**Two-station staking press cell**

**Who needs it and why**
- Small assembly shops that stake steel plugs by hand and want every dent alike.
- We build about 10 cells a year, each to one customer's order. Another plug must need only another tool, with the press drive left in place.

**The work**
- The plug is steel, 30 mm in diameter and 41 mm high. Its waist is 28 mm across, between 5 and 15 mm above the foot. The foot has a 7 mm bore, 5 mm deep.
- Stake it from the side, 0.6 mm deep, in the middle of the waist.
- One standing operator handles plugs in pairs, through two stations in turn, at 900 to 1,200 mm above the floor.
- After staking, at least 12 mm of each plug must stand free for the fingers.
- An upside-down plug must stop the cycle.
- Scale must be blown off the plugs' seats at both stations.

**Press**
- 60 kN at the end of a 12 mm stroke, at each station.
- Closing position set by hand, at least 1 mm each way, in steps of 0.1 mm or finer.

**Place and supplies**
- Floor space at most 1.1 m wide and 1.3 m deep; mass at most 450 kg.
- 230 V at 200 W, and shop air at 6 bar.
- Each station carries the customer's press controller: 120 x 90 x 60 mm, two M4 holes 40 mm apart in its back. It must be movable without tools.

**Safety**
- Two-hand control to ISO 13851, type III C.
- Sides and rear guarded to ISO 13857; front open for loading.

**Cost**
- At most 25,000 euros for parts, making and assembly.

# The design

### What two dents ask for

A 4 mm punch tip with 45-degree flanks leaves a dent 5.2 mm across at 0.6 mm depth, or 21 mm². At about 1,200 MPa, three times the flow stress of soft steel, that is 25 kN. So 60 kN covers a pair of dents and still holds the punch slide against a hard stop. Every piece in the press line is sized for 60 kN.

### Layout and source of force

| Choice | Option | At the brief's limits | Verdict |
|---|---|---|---|
| Ram | vertical | 12 mm of stroke leaves 10 mm over a lying plug, so fingers push it in under the punch | out |
| | horizontal | plugs stand upright and drop in from above | chosen |
| Stations | in line | two load frames of 892 mm need 1.8 m of depth | out |
| | side by side | 326 mm between axes | chosen |
| Force | direct air | √(4 x 60,000 / 0.6π) = 357 mm bore | too bulky |
| | hydraulic | 60 kN at 10 mm/s is 600 W | over 200 W |
| | air and toggle | 160 mm bore | chosen |
| Load path | thick bed | 49 mm of plate for equal bending stiffness; cell about 470 kg | too heavy |
| | tie rods | the upper pair lies in the hands' way | out |
| | two C-shaped plates a station | plates and base about 128 kg | chosen |

The air cylinder hangs under the table, in space that is otherwise empty. Laid beside the right head, it would reach through the guard.

### 60 kN from 6 bar

The cylinder gives 0.6 x π x 160² / 4 = 12.06 kN. It lifts the knee of two 80 mm link pairs from 32 mm below the ram's line. After 12 mm of ram travel the slide meets its stop, with the links 7.5 degrees from straight. The piston's last 5.4 mm take up play and spring the frames by an estimated 0.9 mm. It ends in its own cap at 3.6 degrees.

With pin friction of 0.08, 60 kN need 60 x 2 tan(3.56° + 1.72°) = 11.1 kN. That is nearly all the cylinder has.

Each link takes 30 kN on a bush 30 mm in bore and 15 mm long: 67 MPa of the 100 allowed.

A press set too deep stalls between 65 and 75 kN, by estimate. That puts up to 83 MPa on the links' bushes. There is no load cell.

### Closing the force

Each side frame is 25 mm plate, 85 mm deep under the press. Its weakest plain section is at an M12 base-screw hole: 30,000 x 101 x 37 / 933,000 + 30,000 / 1,785 = 137 MPa. A 75 kN stall makes it 171 MPa. S355 keeps a factor of 2 against yield; S235 would leave 1.3. The throat corners have 25 mm radii and see about 140 MPa at every full stroke; their fatigue life must be worked out before release.

The base plate can then stay at 15 mm.

### Ram and fine setting

The ram slides in a cast-iron channel against bronze gibs. The toggle lifts its tail with about 5.5 kN, so the top gibs bed solidly on the cover and are ground to leave 0.06 mm of play. The right head and ram are narrower than the left.

A spindle with an M24 x 1.5 thread and 30 divisions moves the slide 0.05 mm a division. On 0.9 mm of spring, that shifts the peak force by about 3 kN.

### Seating, holding and releasing plugs

Hardened nests have a 30.15 mm bore under a 30.4 mm mouth, so a tilted plug does not wedge. Swing clamps press each plug down with 120 N. A ground stop pad sets the depth.

The ejector's rod stands in the bore of the plug's foot. An upside-down plug stays 5 mm high, and the clamp's switch refuses it.

The slide hangs on the spindle's shank by a T-slot that is open below. With controller, hoses and leads off and the front screws out, the tool backs off its dowels, which stand out 10 mm, and lifts away. The drive stays put.

### Pieces and how they are made

At ten cells a year, and for the cost aim, side frames and sheet parts are laser-cut, and milled only where they bear. Only shapes with deep hollows justify a pattern. Laser-cut edges are broken 0.3 to 0.5 mm.

| Pieces | Material | Process and what it asks |
|---|---|---|
| Bench | S235 | sawn tube and laser-cut plates, welded |
| Table top | plywood | routed |
| Base plate | S235 | laser; threads and dowels' pilot holes in a jig |
| Side frames | S355 | laser; foot, seat and horn faces milled in one set-up |
| Reaction and anvil plates, nest blocks, slides | C45 | milled from block |
| Head housings | cast iron | sand cast, 1 degree draft |
| Guide covers | cast iron | milled from bar |
| Toggle hoods | A356 | sand cast, 6 mm wall, 3 degrees draft |
| Rams | 42CrMo4 | milled and ground |
| Links | 42CrMo4 | laser; bush seats bored in one set-up |
| Pins | 42CrMo4 | turned, induction-hardened, ground |
| Gibs | phosphor bronze | milled; top ones ground to fit |
| Nest inserts, punches, stop pads | tool steel O1 | turned, hardened, ground |
| Guard bars | 6063-T6 | profile, sawn and drilled |
| Panel, controller brackets | 5052 | laser; brackets bent once |
| Guard's closing sheets | galvanised steel | laser |
| Strips for the side sheet | S235 | sawn, drilled and tapped |

Cylinders, clamps, ejectors, valves, relays, console, buttons, mesh, bushes and pillars are bought.

### Hands, air and wires

The palm buttons have 294 mm between their edges, above the 260 mm asked against one-hand use. Each press valve has two spools and two coils. A valve's two coils are fed through separate contacts of the stop and two-hand relays, and either spool alone sends the ram back. Spool switches bar the next stroke after a fault. The clamps' valves hang on one of these feeds, and spring back to open the clamps when it drops out.

The tools' hoses and leads drop through three ways in the table top to valves and sensor boxes behind a panel. The main switch and air shut-off face the operator. Stop and two-hand cables run in a duct between the stations.

### Building and service

1. Weld the bench and fit its top.
2. Screw frames and reaction plates to the base plate, and lower in the finished heads.
3. Draw the frames up, then ream and dowel them.
4. Fit the tools, bolt the bed to the bench and hang the cylinders. The fork pins go in through holes in the frames.
5. Add console, panel, guard with its closing sheets, and controllers.

Screws under the base plate are reached through the table top. Worn top gibs are replaced or shimmed.

### Against the brief

- **60 kN, 12 mm:** stroke met. Force to be tested: it holds up to pin friction of 0.10, and at 0.15 falls to 51 kN, before losses in the cylinder's seals and the ram's guides. Unless the bushes prove slick enough to cover these, the cylinder needs a larger bore, and the stall force a new sum.
- **Dent of 0.6 mm:** set by ground pad and punch; to be tested.
- **Pairs, two stations:** met.
- **Setting:** met at the spindle, 1.5 mm each way in 0.05 mm steps. In this tool the pad still ends the stroke, so a deeper setting only loads it more, and the first 1 mm or so of a shallower one only unloads it. The buyer must still be asked whether that is enough; if not, the pad must be made adjustable.
- **Handling height:** met, plug tops at 1,045 mm.
- **Finger grip:** met, 15 mm left and 18 mm right.
- **Upside-down plug:** 5 mm difference; switch setting to be tested.
- **Scale:** to be tested on the left, where the jets strike the nests' walls about 20 mm above the seats. Missed on the right, where one nozzle sweeps only the top of the anvil plate. The right clamps have air fittings and the valve has a plugged outlet: before release, hoses must join them through a tee, and these jets be tested like the left ones. The hoses' path has still to be worked out: it must follow the swinging arms, clear the left station's hoses and find room in a way through the table top. The model doesn't have these hoses and their tee yet.
- **Tool change:** met: 10 mm of dowel come free within the 12 mm stroke, and the drive stays.
- **Floor space:** met, about 0.98 x 1.14 m with hoses.
- **Mass:** about 390 kg by estimate; to be weighed.
- **Supplies:** 6 bar met. The two electrical supplies can deliver 180 W; the draw with losses is to be tested.
- **Controllers:** movable by hand, on magnetic brackets. The left one's upper magnet overhangs its plate by 9 mm, so its hold is to be tested.
- **ISO 13851:** architecture chosen for type III C. A hand about 350 mm away at 1.6 m/s leaves 0.22 s to reverse the ram; to be tested. That counts on the hoods to keep hands from reaching in: otherwise ISO 13855 adds 250 mm, which leaves 0.06 s. If the ram is slower, the console must stand further off. Fed through the stop relay alone, clamps could move with hands off the buttons, so their coils are fed through the two-hand relay too, and the clamps open when it drops out. This feed has one channel and the clamp valve one unmonitored spool, so the clamps' 120 N still needs a risk assessment, which must also cover that opening swing.
- **ISO 13857:** met at the slides, by distance. The left one's gap is 218 mm behind the mesh. The right slide's gap is 166 mm behind 39 mm mesh openings, which ask for 200 mm. A sheet therefore closes the mesh for at least 125 mm round the gap, which leaves √(166² + 125²) = 208 mm. Open rear bays would leave 72 mm over the heads and up to 70 mm beside the side frames, 555 mm from the slide, where 850 mm is asked. The sheet in each bay leaves slots of about 10 mm, which ask for 100 mm. Reach over a guard 1,750 mm above the floor would fail too: for a high risk at the slide's height the standard asks for 900 mm, against 166 mm on the right. Posts and meshes therefore rise to 2,000 mm, where it asks for no distance.
- **Volume:** processes suit ten a year.
- **Cost:** not costed; to be priced against the 25,000 euros before release. Laser-cut frames and bought air parts serve it.

design.py (build123d, millimetres) builds the pieces and their assembly, and ends with product, the parts list, where each made piece names the folder of its shop programs. Its other words: bodies: what moves as one, the first standing still; joins: how the copies of a body hold; joints: a tree, each at 0 in the pose drawn; stops: copies that meet at the end of a range; loops: pins that close a linkage; cables: drawn only; order: each copy with the way it comes from, and how far; show: about six seconds of the product at work; yearly: how many are made in a year; spec: the ratings, loads, sizes and flows of such a product; drives: what moves each axis; tools: tool points with their payload; tolerances: datums, sizes and fits that matter, by piece. Part 1 of 5:

FILE: design.py
"""Two-station pneumatic toggle press cell: 60 kN, 12 mm stroke, two-hand control.

Heights are measured from the table top, depths from the face of the front guard posts.
The pieces of a station are built about its ram axis.
"""
import math
from collections import namedtuple
from functools import cache

from build123d import *


# ---------------------------------------------------------------- bench
TABLE_Z = 850  # working height
TOP_W, TOP_T, TOP_R, TOP_EDGE = 950, 30, 25, 1.5
TOP_X, TOP_FRONT = -26, -226
TOP_BACK = 890
TUBE, TUBE_WALL, TUBE_R = 50, 3, 5  # bench frame
CROSS_RAIL_L = 800
LEG_FRONT, LEG_BACK = -165, 835
LEG_X = (CROSS_RAIL_L + TUBE) / 2
SIDE_RAIL_L = LEG_BACK - LEG_FRONT - TUBE
LEG_L, FOOT_PLATE_T, FOOT_H = 750, 10, 35
UPPER_RAIL_Z, LOWER_RAIL_Z = -TOP_T - TUBE / 2, -650
PANEL_RAIL_Y = 60
BEARER_Y = (PANEL_RAIL_Y, 450, LEG_BACK)
SLEEVE_D, SLEEVE_WALL = 16, 2
RIVET_NUT_HOLE, RIVET_NUT_HEAD, RIVET_NUT_HEAD_T, RIVET_NUT_L, RIVET_NUT_THREAD_L = 9, 13, 1.5, 14, 6.5
TAB, TAB_T, TAB_Y = 40, 8, (-100, 700)

# ---------------------------------------------------------------- base plate and side frames
CENTRE_X, STATION_PITCH = 26, 326
BASE_W, BASE_T, BASE_FRONT = 540, 15, -70
BASE_BACK = 885
BASE_BOLT_X = 256
BASE_BOND_Y = 600  # the base plate's earth screw
LIFT_X, LIFT_Y, LIFT_HORN_Y = 200, -42, 20  # M12 threads for eye bolts, in the plate's front and in the rear horns
WAY_Y, WAY_W, WAY_L = 520, 80, 70  # cable way between the heads
SIDE_WAY_X, SIDE_WAY_W, SIDE_WAY_L = 315, 70, 40
AXIS_Z = 164
BED = BASE_T - AXIS_Z  # from here on, heights in a station are measured from its ram axis
RIB_T, RIB_TOP, RIB_FRONT, RIB_CREST, RIB_KNEE = 25, 26, -12, 41, -55
SEAT, SEAT_R = -64, 25  # top edge of a side frame under the tool and the head; 30 kN give about 140 MPa in its corners
HORN_L, HORN_TOP = 75, 19
FRAME_SCREW_Y = (15, 96, 250, 400, 530, 745, 795)  # clear of the bearers, so that a key reaches each through the top
FRAME_DOWEL_D, FRAME_DOWEL_L, FRAME_DOWEL_Y = 16, 40, (42, 70, 825, 855)  # two at each end pass 35 kN of shear to the base plate
ACCESS_D = 25  # way to the fork pin
FIXTURE_Y, FIXTURE_Z = (56, 325, 580, 840), -107
RIB_SCREW_Z = -4
COVER_T, COVER_R, COVER_W, COVER_BOTTOM = 1.5, 2, 164, -100
COVER_SCREW_Y, COVER_SCREW_Z = 64, -76

# ---------------------------------------------------------------- tools
TOOL_TOP, TOOL_BOTTOM = 28, -48
PLATE_Y, PLATE_T, PLATE_SLOT_TOP = 108, 32, -32
ANVIL_Y, ANVIL_T, ANVIL_BOTTOM = PLATE_Y + PLATE_T, 42, -82
ANVIL_REST = 0.3  # off its dowels a tool sinks so far, and slides on the side frames
NEST_BLOCK_Y, NEST_BLOCK_T, NEST_BLOCK_W = ANVIL_Y + ANVIL_T, 48, 148
NEST_X, NEST_Y = 37, NEST_BLOCK_Y + NEST_BLOCK_T / 2
NEST_SCREW_Z = (14, -29)
INSERT_D, INSERT_H, INSERT_FLOOR, INSERT_COLLAR_D, INSERT_COLLAR_H = 38, 44, 6, 45, 3
KEEPER = (18, 17)  # collar screw, from the nest's centre
KEY_D, KEY_L, KEY_R, INSERT_SCREW_Z = 4, 35, 15, 4  # an insert drops over a pin, which turns its hole to the punch, and a set screw holds it
POCKET_W, POCKET_L, POCKET_DEPTH, POCKET_R = 30, 16, 4, 5  # between the nests
WORK_D, WORK_H = 30, 41  # height
PILOT_D, PILOT_H = 6, 5  # the ejector's rod stands in a bore in the part's foot; a part that is upside down stays so much too high
WAIST_D, WAIST_H, STAKE_D, STAKE_DEPTH = 28, 10, 4, 0.6  # the part is staked in a waist, so that the burr clears the nest
NEST_PLAY, RUN_FIT, SLIP_FIT = 0.15, 0.04, 0.06
MOUTH_PLAY, MOUTH_L = 0.4, 15  # a nest's mouth is wider, so that a tilted part does not wedge
PIN_FIT, PRESS_FIT, RING_FIT = 0.02, 0.03, 0.05  # interference on 10, on 16 and from 34 mm
WORK_BOTTOM = TOOL_TOP - INSERT_H + INSERT_FLOOR
PILLAR_D, PILLAR_L, PILLAR_X, PILLAR_Z, PILLAR_IN = 16, 120, 60, -32, 18
STROKE = 12
DOWEL_D, DOWEL_L, DOWEL_SUNK = 10, 40, 30  # a tool comes off them within its stroke
PAD_D, PAD_T, PAD_PIN_D, PAD_PIN_L = 24, 3, 10, 10
SLIDE_Y, SLIDE_T, SLIDE_W = NEST_BLOCK_Y + NEST_BLOCK_T + PAD_T + STROKE, 40, 150
PUNCH_D, PUNCH_TIP_D, PUNCH_IN, PUNCH_CONE = 16, 8, 25, 2  # 30 kN put 170 MPa on the slide behind a punch
PUNCH_OUT = SLIDE_Y - STROKE - (NEST_Y + WAIST_D / 2 - STAKE_DEPTH)
PUNCH_SCREW_Y = 13
SHANK_HEAD_D, SHANK_HEAD_L, SHANK_NECK_D, SHANK_NECK_L = 26, 8, 16, 9
SHANK_COLLAR_D, SHANK_COLLAR_L, TOOL_BORE, SHANK_STEM_L = 32, 6, 20, 22  # the tool bore is 20H7
T_SLOT_D, T_SLOT_NECK, T_SLOT_LIP, T_SLOT_PLAY = 28, 18, 8, 0.2
EJECTOR_THREAD, EJECTOR_PITCH, EJECTOR_BORE, EJECTOR_STROKE = 22, 1.5, 16, 15  # a screw-in air cylinder under each nest
EJECTOR_IN, EJECTOR_HEX_H, EJECTOR_OUT, EJECTOR_HOSE_Z, EJECTOR_REACH = 31, 5, 14, 9.5, 20
NOZZLE_T, NOZZLE_W, NOZZLE_BOTTOM, NOZZLE_TOP, NOZZLE_Z, NOZZLE_SCREW = 3, 40, -10, 44, 35, (12, -2)

# ---------------------------------------------------------------- swing clamps
CLAMP_W, CLAMP_L, CLAMP_TOP, CLAMP_ROD, CLAMP_FLATS, CLAMP_FLATS_L = 36, 80, 36, 12, 10, 5
CLAMP_X = (NEST_BLOCK_W + CLAMP_W) / 2
CLAMP_STROKE, CLAMP_LIFT, CLAMP_SWING = 30, 28, 45  # the pad meets the part with stroke to spare
CLAMP_BORE, CLAMP_PISTON_T, CLAMP_FLOOR = 20, 10, 6
CLAMP_SCREWS = ((-12, 18), (12, 18))  # y from the rod, and z: through the cylinder's head, above its bore
CLAMP_PORTS = ((6, 27), (-6, -32))
ARM_L, ARM_W, ARM_H, ARM_HUB, ARM_TONGUE, ARM_Z = CLAMP_X - NEST_X, 16, 16, 20, 4, 68
ARM_STEP = ARM_L - 12
CLAMP_PAD_D = 16
JET_D, JET_SLANT, CLAMP_PAD_EDGE, PASSAGE_L = 2, 45, 2.5, 16  # the jet leaves the pad's chamfer, and points into the nest while the clamp is open
CLAMP_PAD_H = ARM_Z + ARM_H - ARM_TONGUE - CLAMP_LIFT - (WORK_BOTTOM + WORK_H)

# ---------------------------------------------------------------- press heads
HEAD_Y, HEAD_TOP, HEAD_R, HEAD_DRAFT = 355, 22, 8, 1
HEAD_L, GUIDE_L, TONGUE_H, TONGUE_PLAY, HEAD_RELIEF = 450, 175, 5, 1, SEAT_R + 1
HORN_Y = HEAD_Y + HEAD_L
HEAD_SCREW_Y = (30, 145, 412)
SHIELD_T, SHIELD_TOP, SHIELD_GAP, SHIELD_SCREW = 2, -8, 2, (15, -20)  # a plate on the head's back shuts the tunnel to the toggle
WINDOW_W, WINDOW_END, WINDOW_NECK, WINDOW_R = 88, 395, 335, 11  # toggle room
RAM_H, RAM_BODY_L, RAM_TAIL_W, RAM_TAIL_R = 46, 185, 62, 24  # length and tail
GIB_L, GIB_T, TOP_GIB_W, SIDE_GIB_H, GIB_Y, GIB_SCREW_Y, GIB_DIMPLE = 170, 5, 12, 40, 88, 50, 2
TOP_GIB_DIMPLE = 2.5  # the toggle lifts the ram's tail, so the top gibs bed on the cover; their screws only peg them, clear of the seats' floors
GUIDE_PLAY = 0.03
GUIDE_COVER_L, GUIDE_COVER_H, GUIDE_COVER_R, GUIDE_COVER_EDGE, BRIDGE_L, NOTCH_H = 178, 27, 6, 4, 37, 11
GUIDE_SCREW_Y = (-69, -23, 23, 69)
HOOD_Y, HOOD_L, HOOD_WALL, HOOD_DRAFT, HOOD_R = 538, 245, 6, 3, 4
HOOD_BROW, HOOD_H, HOOD_CREST = 28, 57, (44, 100)
HOOD_SLOT_W, HOOD_SLOT_Y = 12, (18, 75)
HOOD_RECESS_Y, HOOD_RECESS_RIM, HOOD_RECESS_DEPTH, HOOD_RECESS_R = (52, 92), 10, 1, 6  # the sunk field on the crest
HOOD_MOUTH_H = 10
EAR_W, EAR_T, EAR_OUT, EAR_Y = 16, 8, 6, (24, 215)
# The toggle and its cylinder
LINK_L, LINK_W, LINK_T, LINK_GAP, TIE_D = 80, 50, 15, 0.5, 10
TIE_L = {"Front tie pin": 40, "Rear tie pin": 70}
CONROD_L, CONROD_T, CONROD_END = 92, 10, 32
PIN_D, BUSH_D, FORK_PIN_D, FORK_BUSH_D = 30, 38, 16, 22  # 60 kN put 67 MPa on a link's bush, which is rated 100
ANCHOR_Y, KNEE_DROP, CYLINDER_Y = 720, 32, 643
HALF_SPAN = math.sqrt(LINK_L**2 - KNEE_DROP**2)
KNEE_Y, RAM_PIN_Y = ANCHOR_Y - HALF_SPAN, ANCHOR_Y - 2 * HALF_SPAN
CONROD_LEAN = math.degrees(math.asin((KNEE_Y - CYLINDER_Y) / CONROD_L))
FORK_PIN_Z = -KNEE_DROP - CONROD_L * math.cos(math.radians(CONROD_LEAN))
FRONT_PAIR_W = CONROD_T + 2 * (LINK_GAP + LINK_T)
REAR_PAIR_W = FRONT_PAIR_W + 2 * (LINK_GAP + LINK_T)
SIDE_PLAY = 0.4
KNEE_PIN_L, RAM_PIN_L, FORK_PIN_L = 82, 72, 38
CLIPS = {PIN_D: (28.6, 1.6, 1.5), FORK_PIN_D: (15.2, 1.1, 1)}  # DIN 471: the groove's diameter and width, and the ring's thickness
ANCHOR_PIN_L, ANCHOR_BORE_L, ANCHOR_GROOVE_X, ANCHOR_GROOVE_D, ANCHOR_GROOVE_W = 116, 137, 51, 26, 6.2
FORK_D, FORK_FLATS, FORK_PIN_H, FORK_H, FORK_FLOOR, FORK_STUD_D, FORK_STUD_L = 38, 30, 25, 40, 8, 24, 31
ROD_FLATS, ROD_FLATS_L = 36, 12
CYLINDER_BORE, CYLINDER_STROKE, CYLINDER_W, CYLINDER_L, CYLINDER_SCREWS, CYLINDER_ROD = 160, 27, 178, 121, 144, 40
CYLINDER_PORTS, CYLINDER_SINK, CYLINDER_CAP, PISTON_T, ROD_THREAD_L = ((-25, -27), (25, -94)), 15, 32, 31, 33
# Fine setting: 30 divisions of 0.05 on a pitch of 1.5
ADJUSTER_Y = SLIDE_Y + SLIDE_T - T_SLOT_LIP + SHANK_NECK_L + SHANK_COLLAR_L - T_SLOT_PLAY
ADJUSTER_D, ADJUSTER_NOSE_L = 34, 60
ADJUSTER_THREAD, ADJUSTER_PITCH, ADJUSTER_THREAD_L, ADJUSTER_RELIEF, ADJUSTER_RELIEF_D, ADJUSTER_STEM_D, ADJUSTER_L = 24, 1.5, 40, 3, 21.7, 22, 182
TOOL_BORE_L, SHANK_SCREW_Y, TOMMY_D, TOMMY_Y = 25, 12, 6, 35
DIVISIONS, TICK_DEPTH, TICK_L = 30, 0.4, 3
RING_D, RING_T = 58, 15
LOCK_SCREW_Y = 107

Station = namedtuple("Station", "side x inward plate_w frame_x plate_screws dowel foot_x head_w ram_w cover_w cover_screw_x window_w hood_w slot_x")
LEFT = Station("Left", CENTRE_X - STATION_PITCH / 2, 1, 232, 68, ((103, 7),), (103, -11), 28, 156, 86, 148, 60, 54, 128, 30)
RIGHT = Station("Right", CENTRE_X + STATION_PITCH / 2, -1, 216, 38, ((93, 13), (93, -59)), (71, -71), 80, 122, 63, 104, 43, 36, 96, 25)
STATIONS = (LEFT, RIGHT)

# ---------------------------------------------------------------- guard
PROFILE, PROFILE_R, SLOT, SLOT_LIP, SLOT_W, SLOT_DEPTH, CORE = 30, 2, 8.2, 2.1, 16.5, 9, 6.8  # 30 x 30, slot 8
POST_X, GUARD_FRONT, GUARD_BACK = 430, 15, 800
GUARD_H = 1150  # 2000 above the floor, so that nobody reaches over it
GUARD_SIDE_L, GUARD_CROSS_L = GUARD_BACK - GUARD_FRONT - PROFILE, 2 * POST_X - PROFILE
PORTAL_W, PORTAL_H, MULLION_X = 610, 288, (-40, 54)
PORTAL_X = (CENTRE_X - (PORTAL_W - PROFILE) / 2, CENTRE_X + (PORTAL_W - PROFILE) / 2)
SILL_L = (PORTAL_X[0] + POST_X - PROFILE, POST_X - PORTAL_X[1] - PROFILE)
MIDDLE_SILL_L = MULLION_X[1] - MULLION_X[0] + PROFILE
MULLION_L = PORTAL_H - BASE_T - 2 * PROFILE
MESH_PITCH, WIRE, WIRE_SET, MESH_IN, MESH_Y, MESH_Z = 43, 4, 3.5, 8.8, 67, 71
GUSSET, GUSSET_WALL, GUSSET_SCREW_Z, GUSSET_SCREW_Y = 28, 4, 17, 19
SHEET_T, SHEET_LAP, SHEET_GAP = 2, 12, 3  # closing sheets: past the middle of the guard's bars, and off the side frames
SHEET_SCREW_Z = (BASE_T + PROFILE / 2, PORTAL_H - PROFILE / 2)
SIDE_SHEET = (105, 375, 32, 332)  # from y to y and from z to z: at least 125 round the right slide's gap
STRIP_L, STRIP_W, STRIP_T = 60, 16, 6  # they clamp the side sheet on the mesh
SIGN_W, SIGN_H, SIGN_T, SIGN_HOLE, SIGN_HOLE_DOWN, SIGN_HANG = 208, 112, 2, 5, 8, 10
SIGN_Y, SIGN_WIRES = (182, 160), (9, 12)
SIGN_TIES = 3 * MESH_PITCH
ADAPTER_L, ADAPTER_H, ADAPTER_T, ADAPTER_WIRES = 110, 90, 42, (2, 4)
ADAPTER_Y = MESH_Y + 15 * MESH_PITCH
PLUG_D, PLUG_L, PLUG_NECK, PLUG_BAYS = 38, 66, 12, (8, 11)  # the plugs are parked through the mesh, from outside
POST_TIE_BAYS, POST_TIE_L = ((11, 14), (4, 12, 18)), 62  # round each rear post and the nearest wire
PLUG_OFF = (WIRE + PLUG_D) / 2

# ---------------------------------------------------------------- console and controllers
CONSOLE_W, CONSOLE_D, CONSOLE_R, CONSOLE_BACK_R, CONSOLE_SEAM, CONSOLE_WALL, CONSOLE_DRAFT = 456, 129, 52, 8, 55, 3, 3
DECK_FRONT, DECK_SLOPE, WING_FRONT, WING_SLOPE, DECK_HALF = 72, 18, 70, 8, 122
CONSOLE_FOOT = (150, -55)
PALM, BLUE, STOP = (168, -52), (60, -52), (0, -82)
BUTTON_HOLE, BUTTON_THREAD = 22.3, 22
GLAND_X, GLAND_Z = 13, 32
CONTROL_W, CONTROL_H, CONTROL_D, CONTROL_TILT = 120, 90, 60, 22
CONTROL_AT = ((133, 141), (118, 160))  # y and z of the middle of each controller's back
CONTROL_SCREWS = ((-20, 0), (20, 0))
SOCKET_X, SOCKET_Y = (-15, 15), -38
BRACKET_T, BRACKET_R, BRACKET_H, BRACKET_REACH, BRACKET_BACK, BRACKET_END = 3, 4, 84, 53, 55, 30
MAGNET_D, MAGNET_T, MAGNET_Y, MAGNET_Z = 43, 16, 30, 23
DUCT, DUCT_L, DUCT_WALL, DUCT_PITCH, DUCT_SLOT, DUCT_SCREW_Y = 38, 450, 1.5, 20, 8, (30, 420)

# ---------------------------------------------------------------- panel, air and cabinet
# Main switch, service unit and cabinet face the operator; valves, distributors and all hoses and cables lie behind the panel
PANEL_W, PANEL_T, PANEL_SCREW_X = 780, 6, (-340, 0, 340)
PANEL_REAR = PANEL_RAIL_Y - TUBE / 2 - RIVET_NUT_HEAD_T
PANEL_FACE = PANEL_REAR - PANEL_T
PANEL_BOND_AT, EAR_PLATE = (20, -300), 4
VALVES_AT, VALVE_W, VALVE_EAR = ((-290, -480), (-70, -480)), 150, 85
DISTRIBUTORS_AT, DISTRIBUTOR_EAR, DISTRIBUTOR_D, DISTRIBUTOR_PITCH = ((-150, -104), (150, -104)), 52, 20, 18
SERVICE_AT, SERVICE_W, SERVICE_EAR, SERVICE_PORT_Z = (-255, -205), 208, 114, 44  # the shut-off knob is 680 above the floor
SWITCH_AT, SWITCH_W, SWITCH_H, SWITCH_D, SWITCH_EAR, SWITCH_GLANDS = (-45, -170), 100, 140, 90, 58, 22  # 680 above the floor
CABINET_AT = (190, -330)
CABINET_W, CABINET_H, CABINET_D, CABINET_T, CABINET_R, LID_D, LID_POST = 300, 400, 112, 4, 8, 20, 18
LID_SCREWS = [(a * (CABINET_W / 2 - 10), b * (CABINET_H / 2 - 10)) for a in (-1, 1) for b in (-1, 1)]
RAIL_Z, RAIL_L = 95, 282
CABINET_SCREWS = [(-115, -175), (115, -175)]
RAIL_SCREWS = [(-133, RAIL_Z), (133, RAIL_Z)]
ENTRY_AT, ENTRY_W, ENTRY_H, ENTRY_T, ENTRY_RIM, ENTRY_ROWS = (-20, -20), 216, 62, 10, 12, (-8, -32)
MAINS_GLAND_AT = (110, ENTRY_ROWS[0])
MODULES = {"Right I/O module": (-87.5, 54, 75), "Left I/O module": (-33.5, 54, 75), "Two-hand relay": (4.75, 22.5, 95), "Stop relay": (27.25, 22.5, 95),
           "24 V terminals": (47.5, 18, 72), "Power supply": (76.5, 40, 95), "Fuse terminals": (105.5, 18, 72)}  # x, width, depth
MODULE_H, LUG_T = 90, 0.8
BOARD_W, BOARD_H, BOARD_T, BOARD_AT, STANDOFF_L = 170, 70, 1.6, (-25, -140), 20
TERMINAL_X = {"Left valves": -55.5, "Left I/O module": -26.5, "supply": 0, "Right I/O module": 26.5, "Right valves": 55.5}  # on the board's upper edge
BOARD_HOLES = [*[(x, y) for x in (-79, 79) for y in (-30, 30)], (-12.5, 30), (12.5, 30)]

# ================================================================ holes and outlines
UP, DOWN, BACK, FRONT, PLUS_X, MINUS_X = (0, 0, 1), (0, 0, -1), (0, 1, 0), (0, -1, 0), (1, 0, 0), (-1, 0, 0)
LOW, HIGH = (Align.CENTER, Align.CENTER, Align.MIN), (Align.CENTER, Align.CENTER, Align.MAX)
PITCH = {3: 0.5, 4: 0.7, 5: 0.8, 6: 1, 8: 1.25, 10: 1.5, 12: 1.75, 16: 2, 24: 3}
CLEARANCE = {4: 4.5, 5: 5.5, 6: 6.6, 8: 9, 10: 11, 12: 13.5}
COUNTERBORE = {8: (14, 9), 10: (18, 11)}
LEAD_IN, DRILL_POINT, JIG_POINT = 0.5, 140, 118

# kind: drill, flat (flat-bottomed), tap, ream, bore, or sunk (a counterbored hole for a cap screw of size d)
Holes = namedtuple("Holes", "name kind d depth way points through pitch pilot countersink point", defaults=(False, None, None, None, DRILL_POINT))


def pilot_of(h):
    """Diameter and depth of the drill that makes, or goes ahead of, a hole."""
    if h.kind == "tap":
        pitch = h.pitch or PITCH[h.d]
        return round(h.d - pitch + 0.01, 1), h.pilot or h.depth + 3 * pitch
    if h.kind == "ream":
        return round(h.d) - 0.25, h.pilot or h.depth + 1.5
    return CLEARANCE[h.d] if h.kind == "sunk" else h.d, h.depth


def hole_section(h):
    """Half section of a hole: radius and depth."""
    r, (pilot, deep) = h.d / 2, pilot_of(h)
    edge = h.countersink / 2 - r if h.countersink else LEAD_IN * (h.kind in ("ream", "bore"))
    wall = [(r + edge, 0), (r, edge), (r, h.depth)] if edge else [(r, 0), (r, h.depth)]
    if h.kind == "sunk":
        d, sink = COUNTERBORE[h.d]
        wall = [(d / 2, 0), (d / 2, sink), (pilot / 2, sink), (pilot / 2, h.depth)]
    if h.through or h.kind in ("flat", "bore"):
        return [(0, 0), *wall, (0, h.depth)]
    below = [(pilot / 2, h.depth), (pilot / 2, deep)] if deep > h.depth else []
    return [(0, 0), *wall, *below, (0, deep + pilot / 2 / math.tan(math.radians(h.point / 2)))]


def outline(points):
    """A sketch through corners (u, v) or (u, v, radius)."""
    with BuildSketch() as sketch:
        with BuildLine():
            Polyline(*[p[:2] for p in points], close=True)
        make_face()
        for u, v, r in [p for p in points if len(p) > 2 and p[2]]:
            fillet(sketch.vertices().sort_by_distance((u, v, 0))[0], r)
    return sketch.sketch


def tapered_slot(small, big, length):
    """Two circles of those diameters, so far apart along x, and their tangents."""
    a, b = small / 2, big / 2
    sin = (b - a) / length
    cos = math.sqrt(1 - sin**2)
    with BuildSketch() as sketch:
        Circle(a)
        with Locations((length, 0)):
            Circle(b)
        Polygon((-a * sin, -a * cos), (length - b * sin, -b * cos), (length - b * sin, b * cos), (-a * sin, a * cos), align=None)
    return sketch.sketch


def turned(section):
    """A solid of revolution about z from its half section (radius, z)."""
    with BuildPart() as part:
        revolve(Plane.XZ * outline(section), Axis.Z)
    return part.part


def cut_holes(groups):
    """Cuts the listed holes in the piece that is being built."""
    for h in groups:
        hole = turned(hole_section(h))
        add([Plane(origin=p, z_dir=h.way) * hole for p in h.points], mode=Mode.SUBTRACT)


def block(x0, x1, y0, y1, z0, z1, mode=Mode.ADD):
    """A box between two corners, in the piece that is being built."""
    with Locations(((x0 + x1) / 2, (y0 + y1) / 2, (z0 + z1) / 2)):
        Box(abs(x1 - x0), abs(y1 - y0), abs(z1 - z0), mode=mode)


def peg(d, length, at, way, mode=Mode.ADD):
    """A cylinder from a point along a direction, in the piece that is being built."""
    with Locations(Plane(origin=at, z_dir=way)):
        Cylinder(d / 2, length, align=LOW, mode=mode)


def mirrored(half):
    """A whole outline from its right half."""
    return [*half, *[(-p[0], *p[1:]) for p in reversed(half)]]


def bend_angles(path):
    """The angle at each inner corner of a path, positive to the left."""
    ways = [math.degrees(math.atan2(b[1] - a[1], b[0] - a[0])) for a, b in zip(path, path[1:])]
    return [(b - a + 180) % 360 - 180 for a, b in zip(ways, ways[1:])]


def bent_section(path, t, r):
    """Section of a sheet, t thick, that lies left of a path and is bent to the inner radius r."""
    angles = [0, *bend_angles(path), 0]
    near, far = [], []
    for k, (p, a) in enumerate(zip(path, angles)):
        q, s = (path[k - 1], p) if k else (p, path[1])
        across = math.atan2(s[1] - q[1], s[0] - q[0]) + math.radians(90 + a / 2)
        reach = t / math.cos(math.radians(a / 2))
        near.append((*p, 0 if not a else r + t * (a > 0)))
        far.append((p[0] + reach * math.cos(across), p[1] + reach * math.sin(across), 0 if not a else r + t * (a < 0)))
    return outline(near + far[::-1])


# ================================================================ bench but for its top
CROSS_RAIL_HOLES = [
    *[Holes("sleeves, chamfered for a flush weld", "drill", SLEEVE_D + 0.25, TUBE_WALL + 1, (0, 0, -side),
            [(CENTRE_X + s * BASE_BOLT_X - TOP_X, 0, side * TUBE / 2) for s in (-1, 1)], True, countersink=20) for side in (1, -1)],
    Holes("rivet nuts", "drill", RIVET_NUT_HOLE, TUBE_WALL + 1, FRONT, [(x, TUBE / 2, 0) for x in PANEL_SCREW_X], True)]
VENT_HOLES = [Holes("vent", "drill", 6, TUBE_WALL + 1, UP, [(0, 0, -TUBE / 2)], True)]
TAB_HOLES = [Holes("wood screw", "drill", CLEARANCE[5], TAB_T, UP, [(0, 0, 0)], True, countersink=10)]
FOOT_PLATE_HOLES = [Holes("levelling foot", "tap", 16, FOOT_PLATE_T, UP, [(0, 0, 0)], True)]


def make_tube(length, holes=()):
    with BuildPart() as tube:
        with BuildSketch(Plane.YZ):
            RectangleRounded(TUBE, TUBE, TUBE_R)
            RectangleRounded(TUBE - 2 * TUBE_WALL, TUBE - 2 * TUBE_WALL, TUBE_R - TUBE_WALL, mode=Mode.SUBTRACT)
        extrude(amount=length / 2, both=True)
        cut_holes(holes)
    return tube.part


def make_leg():
    return make_tube(LEG_L)


def make_cross_rail():
    return make_tube(CROSS_RAIL_L, CROSS_RAIL_HOLES)


def make_side_rail():
    return make_tube(SIDE_RAIL_L, VENT_HOLES)


def make_rail_sleeve():
    with BuildPart() as sleeve:
        with BuildSketch():
            Circle(SLEEVE_D / 2)
            Circle(SLEEVE_D / 2 - SLEEVE_WALL, mode=Mode.SUBTRACT)
        extrude(amount=TUBE / 2, both=True)
    return sleeve.part


def make_foot_plate():
    with BuildPart() as plate:
        with BuildSketch():
            RectangleRounded(TUBE + 10, TUBE + 10, TUBE_R)
        extrude(amount=FOOT_PLATE_T)
        cut_holes(FOOT_PLATE_HOLES)
    return plate.part


def make_tab():
    with BuildPart() as tab:
        Box(TAB, TAB, TAB_T, align=LOW)
        cut_holes(TAB_HOLES)
    return tab.part


BASE_BOLTS = [(CENTRE_X + s * BASE_BOLT_X, y) for y in BEARER_Y for s in (-1, 1)]
FRAME_SCREWS = [(st.x + s * st.frame_x, y) for st in STATIONS for s in (-1, 1) for y in FRAME_SCREW_Y] + [(LEFT.x, y) for y in FRAME_SCREW_Y[:2]]
FOOT_SCREWS = [(st.x + s * st.foot_x, PLATE_Y + PLATE_T / 2) for st in STATIONS for s in (-1, 1)]
HEAD_SCREWS = [(st.x, HEAD_Y + y) for st in STATIONS for y in HEAD_SCREW_Y]
FRAME_DOWELS = [(st.x + s * st.frame_x, y) for st in STATIONS for s in (-1, 1) for y in FRAME_DOWEL_Y]
LIFT_THREADS = [(CENTRE_X + s * LIFT_X, LIFT_Y) for s in (-1, 1)]
CYLINDER_BOLTS = [(st.x + a * CYLINDER_SCREWS / 2, CYLINDER_Y + b * CYLINDER_SCREWS / 2) for st in STATIONS for a in (-1, 1) for b in (-1, 1)]
TABS = [(TOP_X + s * (CROSS_RAIL_L - TAB) / 2, y) for s in (-1, 1) for y in TAB_Y]
GUSSET_SCREWS = [(s * POST_X, y + way * (PROFILE / 2 + GUSSET_SCREW_Y)) for y, way in ((GUARD_FRONT, -1), (GUARD_BACK, 1)) for s in (-1, 1)]
CONSOLE_SCREWS = [(CENTRE_X + s * CONSOLE_FOOT[0], BASE_FRONT + CONSOLE_FOOT[1]) for s in (-1, 1)]
TOP_OUTLINE = [(TOP_X + s * TOP_W / 2, y, TOP_R) for s, y in ((-1, TOP_FRONT), (1, TOP_FRONT), (1, TOP_BACK), (-1, TOP_BACK))]
TOP_WINDOWS = [*[(st.x, CYLINDER_Y + 36, 200, 262) for st in STATIONS], (CENTRE_X, WAY_Y, WAY_W, WAY_L),
               *[(CENTRE_X + s * SIDE_WAY_X, WAY_Y, SIDE_WAY_W, SIDE_WAY_L) for s in (-1, 1)]]  # x, y, width, length
WAY_R = 12


def in_wood(points):
    """Those places on the top that lie in none of its windows."""
    return [(*p, 0) for p in points if not any(abs(p[0] - x) < w / 2 and abs(p[1] - y) < length / 2 for x, y, w, length in TOP_WINDOWS)]


TOP_HOLES = [
    Holes("base bolts", "drill", CLEARANCE[10], TOP_T, DOWN, [(*p, 0) for p in BASE_BOLTS], True),
    Holes("ways to the screws under the plate", "drill", 22, TOP_T, DOWN, in_wood(FRAME_SCREWS + FOOT_SCREWS + HEAD_SCREWS + LIFT_THREADS), True),
    Holes("console screws", "drill", CLEARANCE[6], TOP_T, DOWN, [(*p, 0) for p in CONSOLE_SCREWS], True),
    Holes("gusset screws", "drill", 3.5, 24, DOWN, [(*p, 0) for p in GUSSET_SCREWS]),
    Holes("tab screws", "drill", 3.5, 23, UP, [(*p, -TOP_T) for p in TABS])]


def make_table_top():
    with BuildPart() as top:
        extrude(outline(TOP_OUTLINE), TOP_T, DOWN)
        chamfer(top.faces().sort_by(Axis.Z)[-1].edges(), TOP_EDGE)
        with BuildSketch():
            for x, y, w, length in TOP_WINDOWS:
                with Locations((x, y)):
                    RectangleRounded(w, length, WAY_R)
        extrude(amount=-TOP_T, mode=Mode.SUBTRACT)
        cut_holes(TOP_HOLES)
    return top.part


# ================================================================ load frame
BASE_HOLES = [
    Holes("cylinder screws and eye bolts", "tap", 12, BASE_T, DOWN, [(*p, BASE_T) for p in CYLINDER_BOLTS + LIFT_THREADS], True),
    Holes("frame dowels", "ream", FRAME_DOWEL_D - PRESS_FIT, BASE_T, UP, [(*p, 0) for p in FRAME_DOWELS], True),
    Holes("duct and earth screws", "tap", 5, BASE_T, DOWN, [(CENTRE_X, y, BASE_T) for y in (*DUCT_SCREW_Y, BASE_BOND_Y)], True)]


def base_plate_flat():
    with BuildSketch() as flat:
        with Locations((CENTRE_X, (BASE_FRONT + BASE_BACK) / 2)):
            RectangleRounded(BASE_W, BASE_BACK - BASE_FRONT, 2)
        with Locations((CENTRE_X, WAY_Y)):
            RectangleRounded(WAY_W, WAY_L, WAY_R, mode=Mode.SUBTRACT)
        with Locations(*[(st.x, CYLINDER_Y) for st in STATIONS]):
            Circle(CYLINDER_ROD / 2 + 4, mode=Mode.SUBTRACT)
        with Locations(*FRAME_SCREWS, *FOOT_SCREWS, *HEAD_SCREWS):
            Circle(CLEARANCE[12] / 2, mode=Mode.SUBTRACT)
        with Locations(*BASE_BOLTS):
            Circle(6, mode=Mode.SUBTRACT)
    return flat.sketch


def make_base_plate():
    with BuildPart() as plate:
        extrude(base_plate_flat(), BASE_T, UP)
        cut_holes(BASE_HOLES)
    return plate.part


RIB_NOSE = [(PLATE_Y, RIB_TOP), (RIB_CREST, RIB_TOP, 3), (RIB_FRONT, RIB_KNEE, 3), (RIB_FRONT, BED)]
FRAME_OUTLINE = [(HORN_Y + HORN_L, BED), (HORN_Y + HORN_L, RIB_KNEE, 3), (HORN_Y + HORN_L / 2, HORN_TOP, 3), (HORN_Y, HORN_TOP),
                 (HORN_Y, SEAT, SEAT_R), (PLATE_Y, SEAT, SEAT_R), *RIB_NOSE]
RIB_OUTLINE = [(PLATE_Y, BED), *RIB_NOSE]


def rib_holes(screw_y, fixture):
    return [
        Holes("fixture screws", "drill", CLEARANCE[6], RIB_T, MINUS_X, [(RIB_T / 2, y, z) for y, z in fixture], True),
        Holes("base screws", "tap", 12, 23, UP, [(0, y, BED) for y in screw_y]),
        Holes("plate screw", "tap", 10, 22, FRONT, [(0, PLATE_Y, RIB_SCREW_Z)]),
        Holes("cover screw, top", "tap", 5, 11, DOWN, [(0, COVER_SCREW_Y, RIB_TOP)]),
        Holes("cover screw, front", "tap", 5, 11, BACK, [(0, RIB_FRONT, COVER_SCREW_Z)])]


FRAME_DOWEL_IN = FRAME_DOWEL_L - BASE_T + 2
FRAME_HOLES = [
    *rib_holes(FRAME_SCREW_Y, [(y, FIXTURE_Z) for y in FIXTURE_Y]),
    Holes("frame dowels", "ream", FRAME_DOWEL_D - PRESS_FIT, FRAME_DOWEL_IN, UP, [(0, y, BED) for y in FRAME_DOWEL_Y], pilot=FRAME_DOWEL_IN, point=JIG_POINT),
    Holes("way to the fork pin", "drill", ACCESS_D, RIB_T, MINUS_X, [(RIB_T / 2, CYLINDER_Y, round(FORK_PIN_Z))], True),
    Holes("eye bolt", "tap", 12, 23, DOWN, [(0, HORN_Y + LIFT_HORN_Y, HORN_TOP)])]
RIB_HOLES = rib_holes(FRAME_SCREW_Y[:2], [(FIXTURE_Y[0], FIXTURE_Z), (FIXTURE_Y[0] + 20, SEAT), (FIXTURE_Y[0] - 20, SEAT)])


def make_side_frame():
    """A C-frame: the front horn is a rib of the reaction plate, the rear horn backs the head."""
    with BuildPart() as frame:
        extrude(Plane.YZ * outline(FRAME_OUTLINE), RIB_T / 2, both=True)
        cut_holes(FRAME_HOLES)
    return frame.part


def make_middle_rib():
    with BuildPart() as rib:
        extrude(Plane.YZ * outline(RIB_OUTLINE), RIB_T / 2, both=True)
        cut_holes(RIB_HOLES)
    return rib.part


def rib_xs(st):
    return (-st.frame_x, 0, st.frame_x) if st is LEFT else (-st.frame_x, st.frame_x)


COVER_PATH = [(RIB_FRONT, COVER_BOTTOM), (RIB_FRONT, RIB_KNEE), (RIB_CREST, RIB_TOP), (PLATE_Y - 1, RIB_TOP)]
COVER_HOLES = [
    Holes("top screws", "drill", CLEARANCE[5] + 0.5, COVER_T, UP, [(x, COVER_SCREW_Y, RIB_TOP) for x in rib_xs(LEFT)], True),
    Holes("front screws", "drill", CLEARANCE[5] + 0.5, COVER_T, FRONT, [(x, RIB_FRONT, COVER_SCREW_Z) for x in rib_xs(LEFT)[::2]], True)]


def make_rib_cover():
    with BuildPart() as cover:
        extrude(Plane.YZ * bent_section(COVER_PATH, COVER_T, COVER_R), COVER_W / 2, both=True)
        cut_holes(COVER_HOLES)
    return cover.part


# ================================================================ tools; y = 0 is each plate's front face
def pairs(points):
    """Each (x, z) and its mirror image."""
    return [(s * x, z) for x, z in points for s in (-1, 1)]


def plate_slot(x):
    """The slot by which a reaction plate straddles a side frame."""
    half = (RIB_T + 1.2) / 2
    return [(x + half, BED), (x + half, PLATE_SLOT_TOP, 8), (x - half, PLATE_SLOT_TOP, 8), (x - half, BED)]


def reaction_plate_holes(st):
    return [
        Holes("anvil screws", "sunk", 10, PLATE_T, BACK, [(x, 0, z) for x, z in pairs(st.plate_screws)], True),
        Holes("dowels", "ream", DOWEL_D - PIN_FIT, PLATE_T, BACK, [(x, 0, z) for x, z in pairs([st.dowel])], True),
        Holes("rib screws", "sunk", 10, PLATE_T, FRONT, [(x, PLATE_T, RIB_SCREW_Z) for x in rib_xs(st)], True),
        Holes("base screws", "tap", 12, 23, UP, [(s * st.foot_x, PLATE_T / 2, BED) for s in (-1, 1)])]


def make_reaction_plate(st):
    with BuildPart() as plate:
        block(-st.plate_w / 2, st.plate_w / 2, 0, PLATE_T, BED, TOOL_TOP)
        for s in (-1, 1):
            extrude(Plane.XZ * outline(plate_slot(s * st.frame_x)), PLATE_T, BACK, mode=Mode.SUBTRACT)
        cut_holes(reaction_plate_holes(st))
    return plate.part


def anvil_outline(st):
    notch = st.frame_x + RIB_T / 2 + 11  # clears the side frames
    return mirrored([(notch, SEAT + ANVIL_REST, 11), (notch, ANVIL_BOTTOM), (st.plate_w / 2, ANVIL_BOTTOM), (st.plate_w / 2, TOOL_TOP)])


NOZZLE_SCREWS = [(ANVIL_T / 2 + s * NOZZLE_SCREW[0], NOZZLE_SCREW[1]) for s in (-1, 1)]


def anvil_holes(st):
    holes = [
        Holes("anvil screws", "tap", 10, 27, BACK, [(x, 0, z) for x, z in pairs(st.plate_screws)]),
        Holes("dowels", "bore", DOWEL_D + SLIP_FIT, DOWEL_L - DOWEL_SUNK + 2, BACK, [(x, 0, z) for x, z in pairs([st.dowel])]),
        Holes("nest block screws", "sunk", 10, ANVIL_T, BACK, [(0, 0, z) for z in NEST_SCREW_Z], True),
        Holes("pillars", "bore", PILLAR_D + SLIP_FIT, PILLAR_IN + 1, FRONT, [(s * PILLAR_X, ANVIL_T, PILLAR_Z) for s in (-1, 1)])]
    if st is RIGHT:
        holes.append(Holes("nozzle plate", "tap", 4, 9, PLUS_X, [(-st.plate_w / 2, y, z) for y, z in NOZZLE_SCREWS]))
    return holes


def make_anvil_plate(st):
    with BuildPart() as anvil:
        extrude(Plane.XZ * outline(anvil_outline(st)), ANVIL_T, BACK)
        cut_holes(anvil_holes(st))
    return anvil.part


NEST_MID, NEST_FLOOR = NEST_BLOCK_T / 2, TOOL_TOP - INSERT_H - TOOL_BOTTOM
POCKET_OUTLINE = mirrored([(POCKET_W / 2, -POCKET_L), (POCKET_W / 2, POCKET_L, POCKET_R)])
NEST_BLOCK_HOLES = [
    Holes("nest inserts", "bore", INSERT_D, INSERT_H, DOWN, [(s * NEST_X, NEST_MID, TOOL_TOP) for s in (-1, 1)]),
    Holes("collar screws", "tap", 4, 9, DOWN, [(s * (NEST_X + KEEPER[0]), NEST_MID + KEEPER[1], TOOL_TOP) for s in (-1, 1)]),
    Holes("ejectors", "tap", EJECTOR_THREAD, NEST_FLOOR, UP, [(s * NEST_X, NEST_MID, TOOL_BOTTOM) for s in (-1, 1)], True, EJECTOR_PITCH),
    Holes("insert keys", "ream", KEY_D - PIN_FIT, NEST_FLOOR, UP, [(s * NEST_X, NEST_MID - KEY_R, TOOL_BOTTOM) for s in (-1, 1)], True),
    Holes("pillar screws", "tap", 6, PILLAR_Z - TOOL_BOTTOM - PILLAR_D / 2 + 1, UP, [(s * PILLAR_X, NEST_MID, TOOL_BOTTOM) for s in (-1, 1)], True),
    *[Holes("insert screws", "tap", 6, NEST_BLOCK_W / 2 - NEST_X - INSERT_D / 2 + 1, (-s, 0, 0), [(s * NEST_BLOCK_W / 2, NEST_MID, INSERT_SCREW_Z)], True) for s in (-1, 1)],
    Holes("nest block screws", "tap", 10, 22, BACK, [(0, 0, z) for z in NEST_SCREW_Z]),
    Holes("pillars", "ream", PILLAR_D - PRESS_FIT, NEST_BLOCK_T, FRONT, [(s * PILLAR_X, NEST_BLOCK_T, PILLAR_Z) for s in (-1, 1)], True),
    Holes("stop pad", "ream", PAD_PIN_D, PAD_PIN_L + 1, FRONT, [(0, NEST_BLOCK_T, 0)]),
    Holes("punches", "drill", PUNCH_TIP_D + 1, 8, FRONT, [(s * NEST_X, NEST_BLOCK_T, 0) for s in (-1, 1)], True),
    *[Holes("clamp screws", "tap", 5, 11, (-s, 0, 0), [(s * NEST_BLOCK_W / 2, NEST_MID + s * y, z) for y, z in CLAMP_SCREWS]) for s in (-1, 1)]]


def make_nest_block():
    with BuildPart() as nest:
        block(-NEST_BLOCK_W / 2, NEST_BLOCK_W / 2, 0, NEST_BLOCK_T, TOOL_BOTTOM, TOOL_TOP)
        extrude(Plane.XY.offset(TOOL_TOP) * outline(POCKET_OUTLINE), POCKET_DEPTH, DOWN, mode=Mode.SUBTRACT)
        cut_holes(NEST_BLOCK_HOLES)
    return nest.part


INSERT_SEAT_D, INSERT_ROD_HOLE = INSERT_D - PIN_FIT, PILOT_D + 2
COLLAR_RELIEF = 0.3  # an insert seats on its foot alone; its collar stands clear of the block


def insert_section(collar):
    """The outside of a nest insert, from its foot up."""
    r, under, top = INSERT_SEAT_D / 2, INSERT_H + COLLAR_RELIEF, INSERT_H + collar
    head = [(r, under), (INSERT_COLLAR_D / 2, under), (INSERT_COLLAR_D / 2, top)] if collar else [(r, top)]
    return [(r - 1, 0), (r, 1), *head]


def nest_section(collar):
    """The inside of a nest insert, from its mouth down."""
    top, mouth, bore = INSERT_H + collar, (WORK_D + MOUTH_PLAY) / 2, (WORK_D + NEST_PLAY) / 2
    return [(mouth + 1, top), (mouth, top - 1), (mouth, top - MOUTH_L), (bore, top - MOUTH_L - 1), (bore, INSERT_FLOOR)]


INSERT_PUNCH_Z = INSERT_H - TOOL_TOP
INSERT_HOLES = [Holes("punch", "drill", PUNCH_TIP_D + 1, 7, FRONT, [(0, INSERT_D / 2 + 0.5, INSERT_PUNCH_Z)], True),
                Holes("key", "drill", KEY_D + 0.2, KEY_L - NEST_FLOOR + 0.5, UP, [(0, -KEY_R, 0)])]


def make_nest_insert(collar):
    with BuildPart() as insert:
        add(turned([(INSERT_ROD_HOLE / 2, 0), *insert_section(collar), *nest_section(collar), (INSERT_ROD_HOLE / 2, INSERT_FLOOR)]))
        cut_holes(INSERT_HOLES)
    return insert.part


WAIST = [(d / 2, s * WAIST_H / 2 - WORK_BOTTOM) for s, d in ((-1, WORK_D), (-1, WAIST_D), (1, WAIST_D), (1, WORK_D))]
WORK_SECTION = [(WORK_D / 2 - 1, 0), (WORK_D / 2, 1), *WAIST, (WORK_D / 2, WORK_H - 1), (WORK_D / 2 - 1, WORK_H)]
WORK_HOLES = [Holes("staked dent", "flat", STAKE_D + 2 * STAKE_DEPTH + 0.2, STAKE_DEPTH + 0.1, FRONT, [(0, WAIST_D / 2, -WORK_BOTTOM)])]


def make_workpiece():
    with BuildPart() as work:
        add(turned([(0, 0), *WORK_SECTION, (0, WORK_H)]))
        peg(PILOT_D + 1, PILOT_H, (0, 0, 0), UP, Mode.SUBTRACT)
        cut_holes(WORK_HOLES)
    return work.part


STOP_PAD_SECTION = [(PAD_D / 2 - 0.5, -PAD_T), (PAD_D / 2, 0.5 - PAD_T), (PAD_D / 2, 0), ((PAD_PIN_D + PIN_FIT) / 2, 0),
                    ((PAD_PIN_D + PIN_FIT) / 2, PAD_PIN_L - 1), (PAD_PIN_D / 2 - 1, PAD_PIN_L)]


def make_stop_pad():
    return turned([(0, -PAD_T), *STOP_PAD_SECTION, (0, PAD_PIN_L)])


SLIDE_HOLES = [
    Holes("guide bushes", "ream", 22, SLIDE_T, BACK, [(s * PILLAR_X, 0, PILLAR_Z) for s in (-1, 1)], True),
    Holes("punches", "bore", PUNCH_D, PUNCH_IN, BACK, [(s * NEST_X, 0, 0) for s in (-1, 1)]),
    Holes("punch screws", "tap", 6, TOOL_TOP - PUNCH_D / 2 + 1, DOWN, [(s * NEST_X, PUNCH_SCREW_Y, TOOL_TOP) for s in (-1, 1)], True)]


def make_punch_slide():
    with BuildPart() as slide:
        block(-SLIDE_W / 2, SLIDE_W / 2, 0, SLIDE_T, TOOL_BOTTOM, TOOL_TOP)
        lip = SLIDE_T - T_SLOT_LIP
        for width, y0, y1 in ((T_SLOT_NECK, lip, SLIDE_T), (T_SLOT_D, lip - SHANK_HEAD_L - T_SLOT_PLAY, lip)):  # T-slot for the shank, open below
            block(-width / 2, width / 2, y0, y1, TOOL_BOTTOM, 0, Mode.SUBTRACT)
            peg(width, y1 - y0, (0, y0, 0), BACK, Mode.SUBTRACT)
        cut_holes(SLIDE_HOLES)
    return slide.part


PUNCH_SECTION = [(PUNCH_D / 2 - 0.5, -PUNCH_IN), (PUNCH_D / 2 - 0.01, 0.5 - PUNCH_IN), (PUNCH_D / 2 - 0.01, 0), (PUNCH_TIP_D / 2, PUNCH_CONE),
                 (PUNCH_TIP_D / 2, PUNCH_OUT - (PUNCH_TIP_D - STAKE_D) / 2), (STAKE_D / 2, PUNCH_OUT)]


def make_punch():
    return turned([(0, -PUNCH_IN), *PUNCH_SECTION, (0, PUNCH_OUT)])


SHANK_COLLAR_Z = SHANK_HEAD_L + SHANK_NECK_L
SHANK_STEM_Z = SHANK_COLLAR_Z + SHANK_COLLAR_L
SHANK_L, SHANK_STEM_D = SHANK_STEM_Z + SHANK_STEM_L, TOOL_BORE - 0.02
SHANK_SECTION = [(SHANK_HEAD_D / 2 - 0.5, 0), (SHANK_HEAD_D / 2, 0.5), (SHANK_HEAD_D / 2, SHANK_HEAD_L), (SHANK_NECK_D / 2, SHANK_HEAD_L),
                 (SHANK_NECK_D / 2, SHANK_COLLAR_Z), (SHANK_COLLAR_D / 2, SHANK_COLLAR_Z), (SHANK_COLLAR_D / 2, SHANK_STEM_Z),
                 (SHANK_STEM_D / 2, SHANK_STEM_Z), (SHANK_STEM_D / 2, SHANK_L - 1), (SHANK_STEM_D / 2 - 1, SHANK_L)]


def make_tool_shank():
    return turned([(0, 0), *SHANK_SECTION, (0, SHANK_L)])


NOZZLE_TAP = [Holes("blow fitting", "tap", 6, NOZZLE_T, DOWN, [(0, NOZZLE_Z, NOZZLE_T)], True)]


def nozzle_plate_flat():
    with BuildSketch() as flat:
        with Locations((0, (NOZZLE_TOP + NOZZLE_BOTTOM) / 2)):
            RectangleRounded(NOZZLE_W, NOZZLE_TOP - NOZZLE_BOTTOM, 3)
        with Locations(*pairs([NOZZLE_SCREW])):
            Circle(CLEARANCE[4] / 2, mode=Mode.SUBTRACT)
    return flat.sketch


def make_nozzle_plate():
    with BuildPart() as plate:
        extrude(nozzle_plate_flat(), NOZZLE_T, UP)
        cut_holes(NOZZLE_TAP)
    return plate.part


ARM_OUTLINE = [(-ARM_HUB / 2, -ARM_W / 2, 3), (ARM_L + ARM_W / 2, -ARM_W / 2, 6), (ARM_L + ARM_W / 2, ARM_W / 2, 6), (-ARM_HUB / 2, ARM_W / 2, 3)]

ARM_SOCKET = (CLAMP_ROD + 3, CLAMP_FLATS + 0.1, 3.5)  # length, width, corner: it takes the rod's flats
ARM_HOLES = [Holes("rod screw", "drill", CLEARANCE[6], ARM_H, DOWN, [(0, 0, ARM_H)], True),
             Holes("blow fitting", "drill", CLEARANCE[6], ARM_TONGUE, DOWN, [(ARM_L, 0, ARM_H)], True)]


def make_clamp_arm():
    with BuildPart() as arm:
        extrude(outline(ARM_OUTLINE), ARM_H, UP)
        block(ARM_STEP, ARM_L + ARM_W, -ARM_W, ARM_W, 0, ARM_H - ARM_TONGUE, Mode.SUBTRACT)
        with BuildSketch():
            RectangleRounded(*ARM_SOCKET)
        extrude(amount=CLAMP_FLATS_L, mode=Mode.SUBTRACT)
        cut_holes(ARM_HOLES)
    return arm.part


CLAMP_PAD_SECTION = [(CLAMP_PAD_D / 2 - CLAMP_PAD_EDGE, -CLAMP_PAD_H), (CLAMP_PAD_D / 2, CLAMP_PAD_EDGE - CLAMP_PAD_H), (CLAMP_PAD_D / 2, 0)]
JET_MOUTH = ((CLAMP_PAD_D - CLAMP_PAD_EDGE) / 2, 0, CLAMP_PAD_EDGE / 2 - CLAMP_PAD_H)
JET_WAY = (-math.cos(math.radians(JET_SLANT)), 0, math.sin(math.radians(JET_SLANT)))
CLAMP_PAD_HOLES = [Holes("blow fitting", "tap", 6, 10, DOWN, [(0, 0, 0)], pilot=PASSAGE_L), Holes("jet", "drill", JET_D, 8, JET_WAY, [JET_MOUTH])]


def make_clamp_pad():
    """The blow fitting's thread draws the pad against the arm."""
    with BuildPart() as pad:
        add(turned([(0, -CLAMP_PAD_H), *CLAMP_PAD_SECTION, (0, 0)]))
        cut_holes(CLAMP_PAD_HOLES)
    return pad.part


# ================================================================ press heads; y = 0 is the nose
def channel_sides(st):
    """The ram channel's walls; the side gib lies toward the other station."""
    return sorted((-st.inward * (st.ram_w / 2 + GUIDE_PLAY), st.inward * (st.ram_w / 2 + GUIDE_PLAY + GIB_T + 0.5)))


CHANNEL_FLOOR, CHANNEL_L = -RAM_H / 2 - GUIDE_PLAY, RAM_BODY_L + 15
WINDOW_OUTLINE = mirrored([(WINDOW_W / 2, GUIDE_L, WINDOW_R), (WINDOW_W / 2, WINDOW_NECK - 20, WINDOW_R), ((REAR_PAIR_W + SIDE_PLAY) / 2, WINDOW_NECK, WINDOW_R),
                           ((REAR_PAIR_W + SIDE_PLAY) / 2, WINDOW_END + 6, WINDOW_R)])


def tongue_w(st):
    return 2 * st.frame_x - RIB_T - TONGUE_PLAY


def guide_screws(st):
    return [(s * st.cover_screw_x, GIB_Y + y) for s in (-1, 1) for y in GUIDE_SCREW_Y]


def hood_screws(st):
    return [(s * (st.hood_w / 2 + EAR_OUT - 0.5), y) for s in (-1, 1) for y in EAR_Y]


def housing_holes(st):
    anchor, wall = ANCHOR_Y - HEAD_Y, st.inward * st.head_w / 2
    return [
        Holes("cover screws", "tap", 8, 19, DOWN, [(x, y, HEAD_TOP) for x, y in guide_screws(st)]),
        Holes("hood screws", "tap", 6, 14, DOWN, [(x, HOOD_Y - HEAD_Y + y, HEAD_TOP) for x, y in hood_screws(st)]),
        Holes("anchor pin screw", "tap", 6, HEAD_TOP - PIN_D / 2 + 1, DOWN, [(ANCHOR_GROOVE_X, anchor, HEAD_TOP)], True),
        Holes("front base screws", "tap", 12, 28, UP, [(0, y, SEAT - TONGUE_H) for y in HEAD_SCREW_Y[:2]]),
        Holes("rear base screw", "tap", 12, 23, UP, [(0, HEAD_SCREW_Y[2], SEAT)]),
        Holes("shield screws", "tap", 5, 11, FRONT, [(x, HEAD_L, z) for x, z in pairs([SHIELD_SCREW])]),
        Holes("anchor pin", "bore", PIN_D, min(st.head_w, ANCHOR_BORE_L), (-st.inward, 0, 0), [(wall, anchor, 0)], st.head_w < ANCHOR_BORE_L),
        Holes("knock-out", "drill", 20, st.head_w, (-st.inward, 0, 0), [(wall, anchor, 0)], True),
        Holes("gib screws", "tap", 6, (st.head_w - st.ram_w) / 2 - GIB_T, (-st.inward, 0, 0), [(wall, GIB_Y + s * GIB_SCREW_Y, 0) for s in (-1, 1)], True)]


def housing_blank(st, below=0, above=0, behind=0):
    """The casting's drafted body, with stock below, above and behind."""
    grow, length = 2 * below * math.tan(math.radians(HEAD_DRAFT)), HEAD_L + behind
    with BuildPart() as blank:
        with BuildSketch(Plane.XY.offset(SEAT - TONGUE_H - below)):
            with Locations((0, length / 2)):
                RectangleRounded(st.head_w + grow, length + grow, HEAD_R + grow / 2)
        extrude(amount=HEAD_TOP - SEAT + TONGUE_H + below + above, taper=HEAD_DRAFT)
    return blank.part


HEAD_STOCK = 4


def make_head_housing(st):
    with BuildPart() as housing:
        add(housing_blank(st, behind=HEAD_STOCK))
        wide, foot = st.head_w, SEAT - TONGUE_H
        block(-wide, wide, HEAD_L, HEAD_L + 2 * HEAD_STOCK, foot, HEAD_TOP, Mode.SUBTRACT)
        block(-wide, wide, HEAD_L - HEAD_RELIEF, HEAD_L, foot, SEAT + HEAD_RELIEF, Mode.SUBTRACT)
        block(-wide, wide, GUIDE_L - 5, HEAD_L, foot, SEAT, Mode.SUBTRACT)
        for s in (-1, 1):  # the seats beside the tongue
            block(s * tongue_w(st) / 2, s * wide, -1, GUIDE_L, foot, SEAT, Mode.SUBTRACT)
        x0, x1 = channel_sides(st)
        channel = outline([(x0, -1), (x1, -1), (x1, CHANNEL_L, WINDOW_R), (x0, CHANNEL_L, WINDOW_R)])
        extrude(Plane.XY.offset(CHANNEL_FLOOR) * channel, RAM_H, UP, mode=Mode.SUBTRACT)
        extrude(Plane.XY.offset(foot) * outline(WINDOW_OUTLINE), HEAD_TOP - foot, UP, mode=Mode.SUBTRACT)
        cut_holes(housing_holes(st))
    return housing.part


def shield_flat(st):
    with BuildSketch() as flat:
        with Locations((0, (SHIELD_TOP + BED + SHIELD_GAP) / 2)):
            RectangleRounded(2 * (st.frame_x - SHIELD_GAP) - RIB_T, SHIELD_TOP - BED - SHIELD_GAP, 3)
        with Locations(*pairs([SHIELD_SCREW])):
            Circle(CLEARANCE[5] / 2, mode=Mode.SUBTRACT)
    return flat.sketch


def make_toggle_shield(st):
    with BuildPart() as shield:
        extrude(shield_flat(st), SHIELD_T, UP)
    return shield.part


RAM_PIN_AT = RAM_PIN_Y - HEAD_Y
RAM_L = RAM_PIN_AT + RAM_TAIL_R


def ram_outline(st):
    slot, tail = (FRONT_PAIR_W + SIDE_PLAY) / 2, RAM_TAIL_W / 2
    flank = [(st.ram_w / 2, RAM_BODY_L - 14), (tail, RAM_BODY_L, 11)]
    return mirrored([(st.ram_w / 2, 0), *flank, (tail, RAM_L), (slot, RAM_L), (slot, RAM_PIN_AT - LINK_W / 2 - 10, 11)])


def ram_holes(st):
    return [
        Holes("ram pin", "bore", PIN_D, RAM_TAIL_W, MINUS_X, [(RAM_TAIL_W / 2, RAM_PIN_AT, 0)], True),
        Holes("fine adjuster", "tap", ADJUSTER_THREAD, 44, BACK, [(0, 0, 0)], False, ADJUSTER_PITCH, 126),
        Holes("lock screw", "tap", 6, RAM_H / 2 - ADJUSTER_STEM_D / 2 + 1, DOWN, [(0, LOCK_SCREW_Y, RAM_H / 2)], True)]


def make_ram(st):
    with BuildPart() as ram:
        extrude(outline(ram_outline(st)), RAM_H / 2, both=True)
        cut_holes(ram_holes(st))
    return ram.part


def gib_holes(dimple):
    return [Holes("screw seats", "flat", 6.2, dimple, DOWN, [(s * GIB_SCREW_Y, 0, GIB_T) for s in (-1, 1)])]


def make_gib(width, dimple):
    with BuildPart() as gib:
        Box(GIB_L, width, GIB_T, align=LOW)
        cut_holes(gib_holes(dimple))
    return gib.part


def top_gib_x(st):
    return (st.ram_w - TOP_GIB_W) / 2


RECESS_H = RAM_H / 2 + GUIDE_PLAY + GIB_T - HEAD_TOP


def guide_cover_outline(st):
    return [(s * st.cover_w / 2, y, GUIDE_COVER_R) for s, y in ((-1, 1), (1, 1), (1, GUIDE_COVER_L), (-1, GUIDE_COVER_L))]
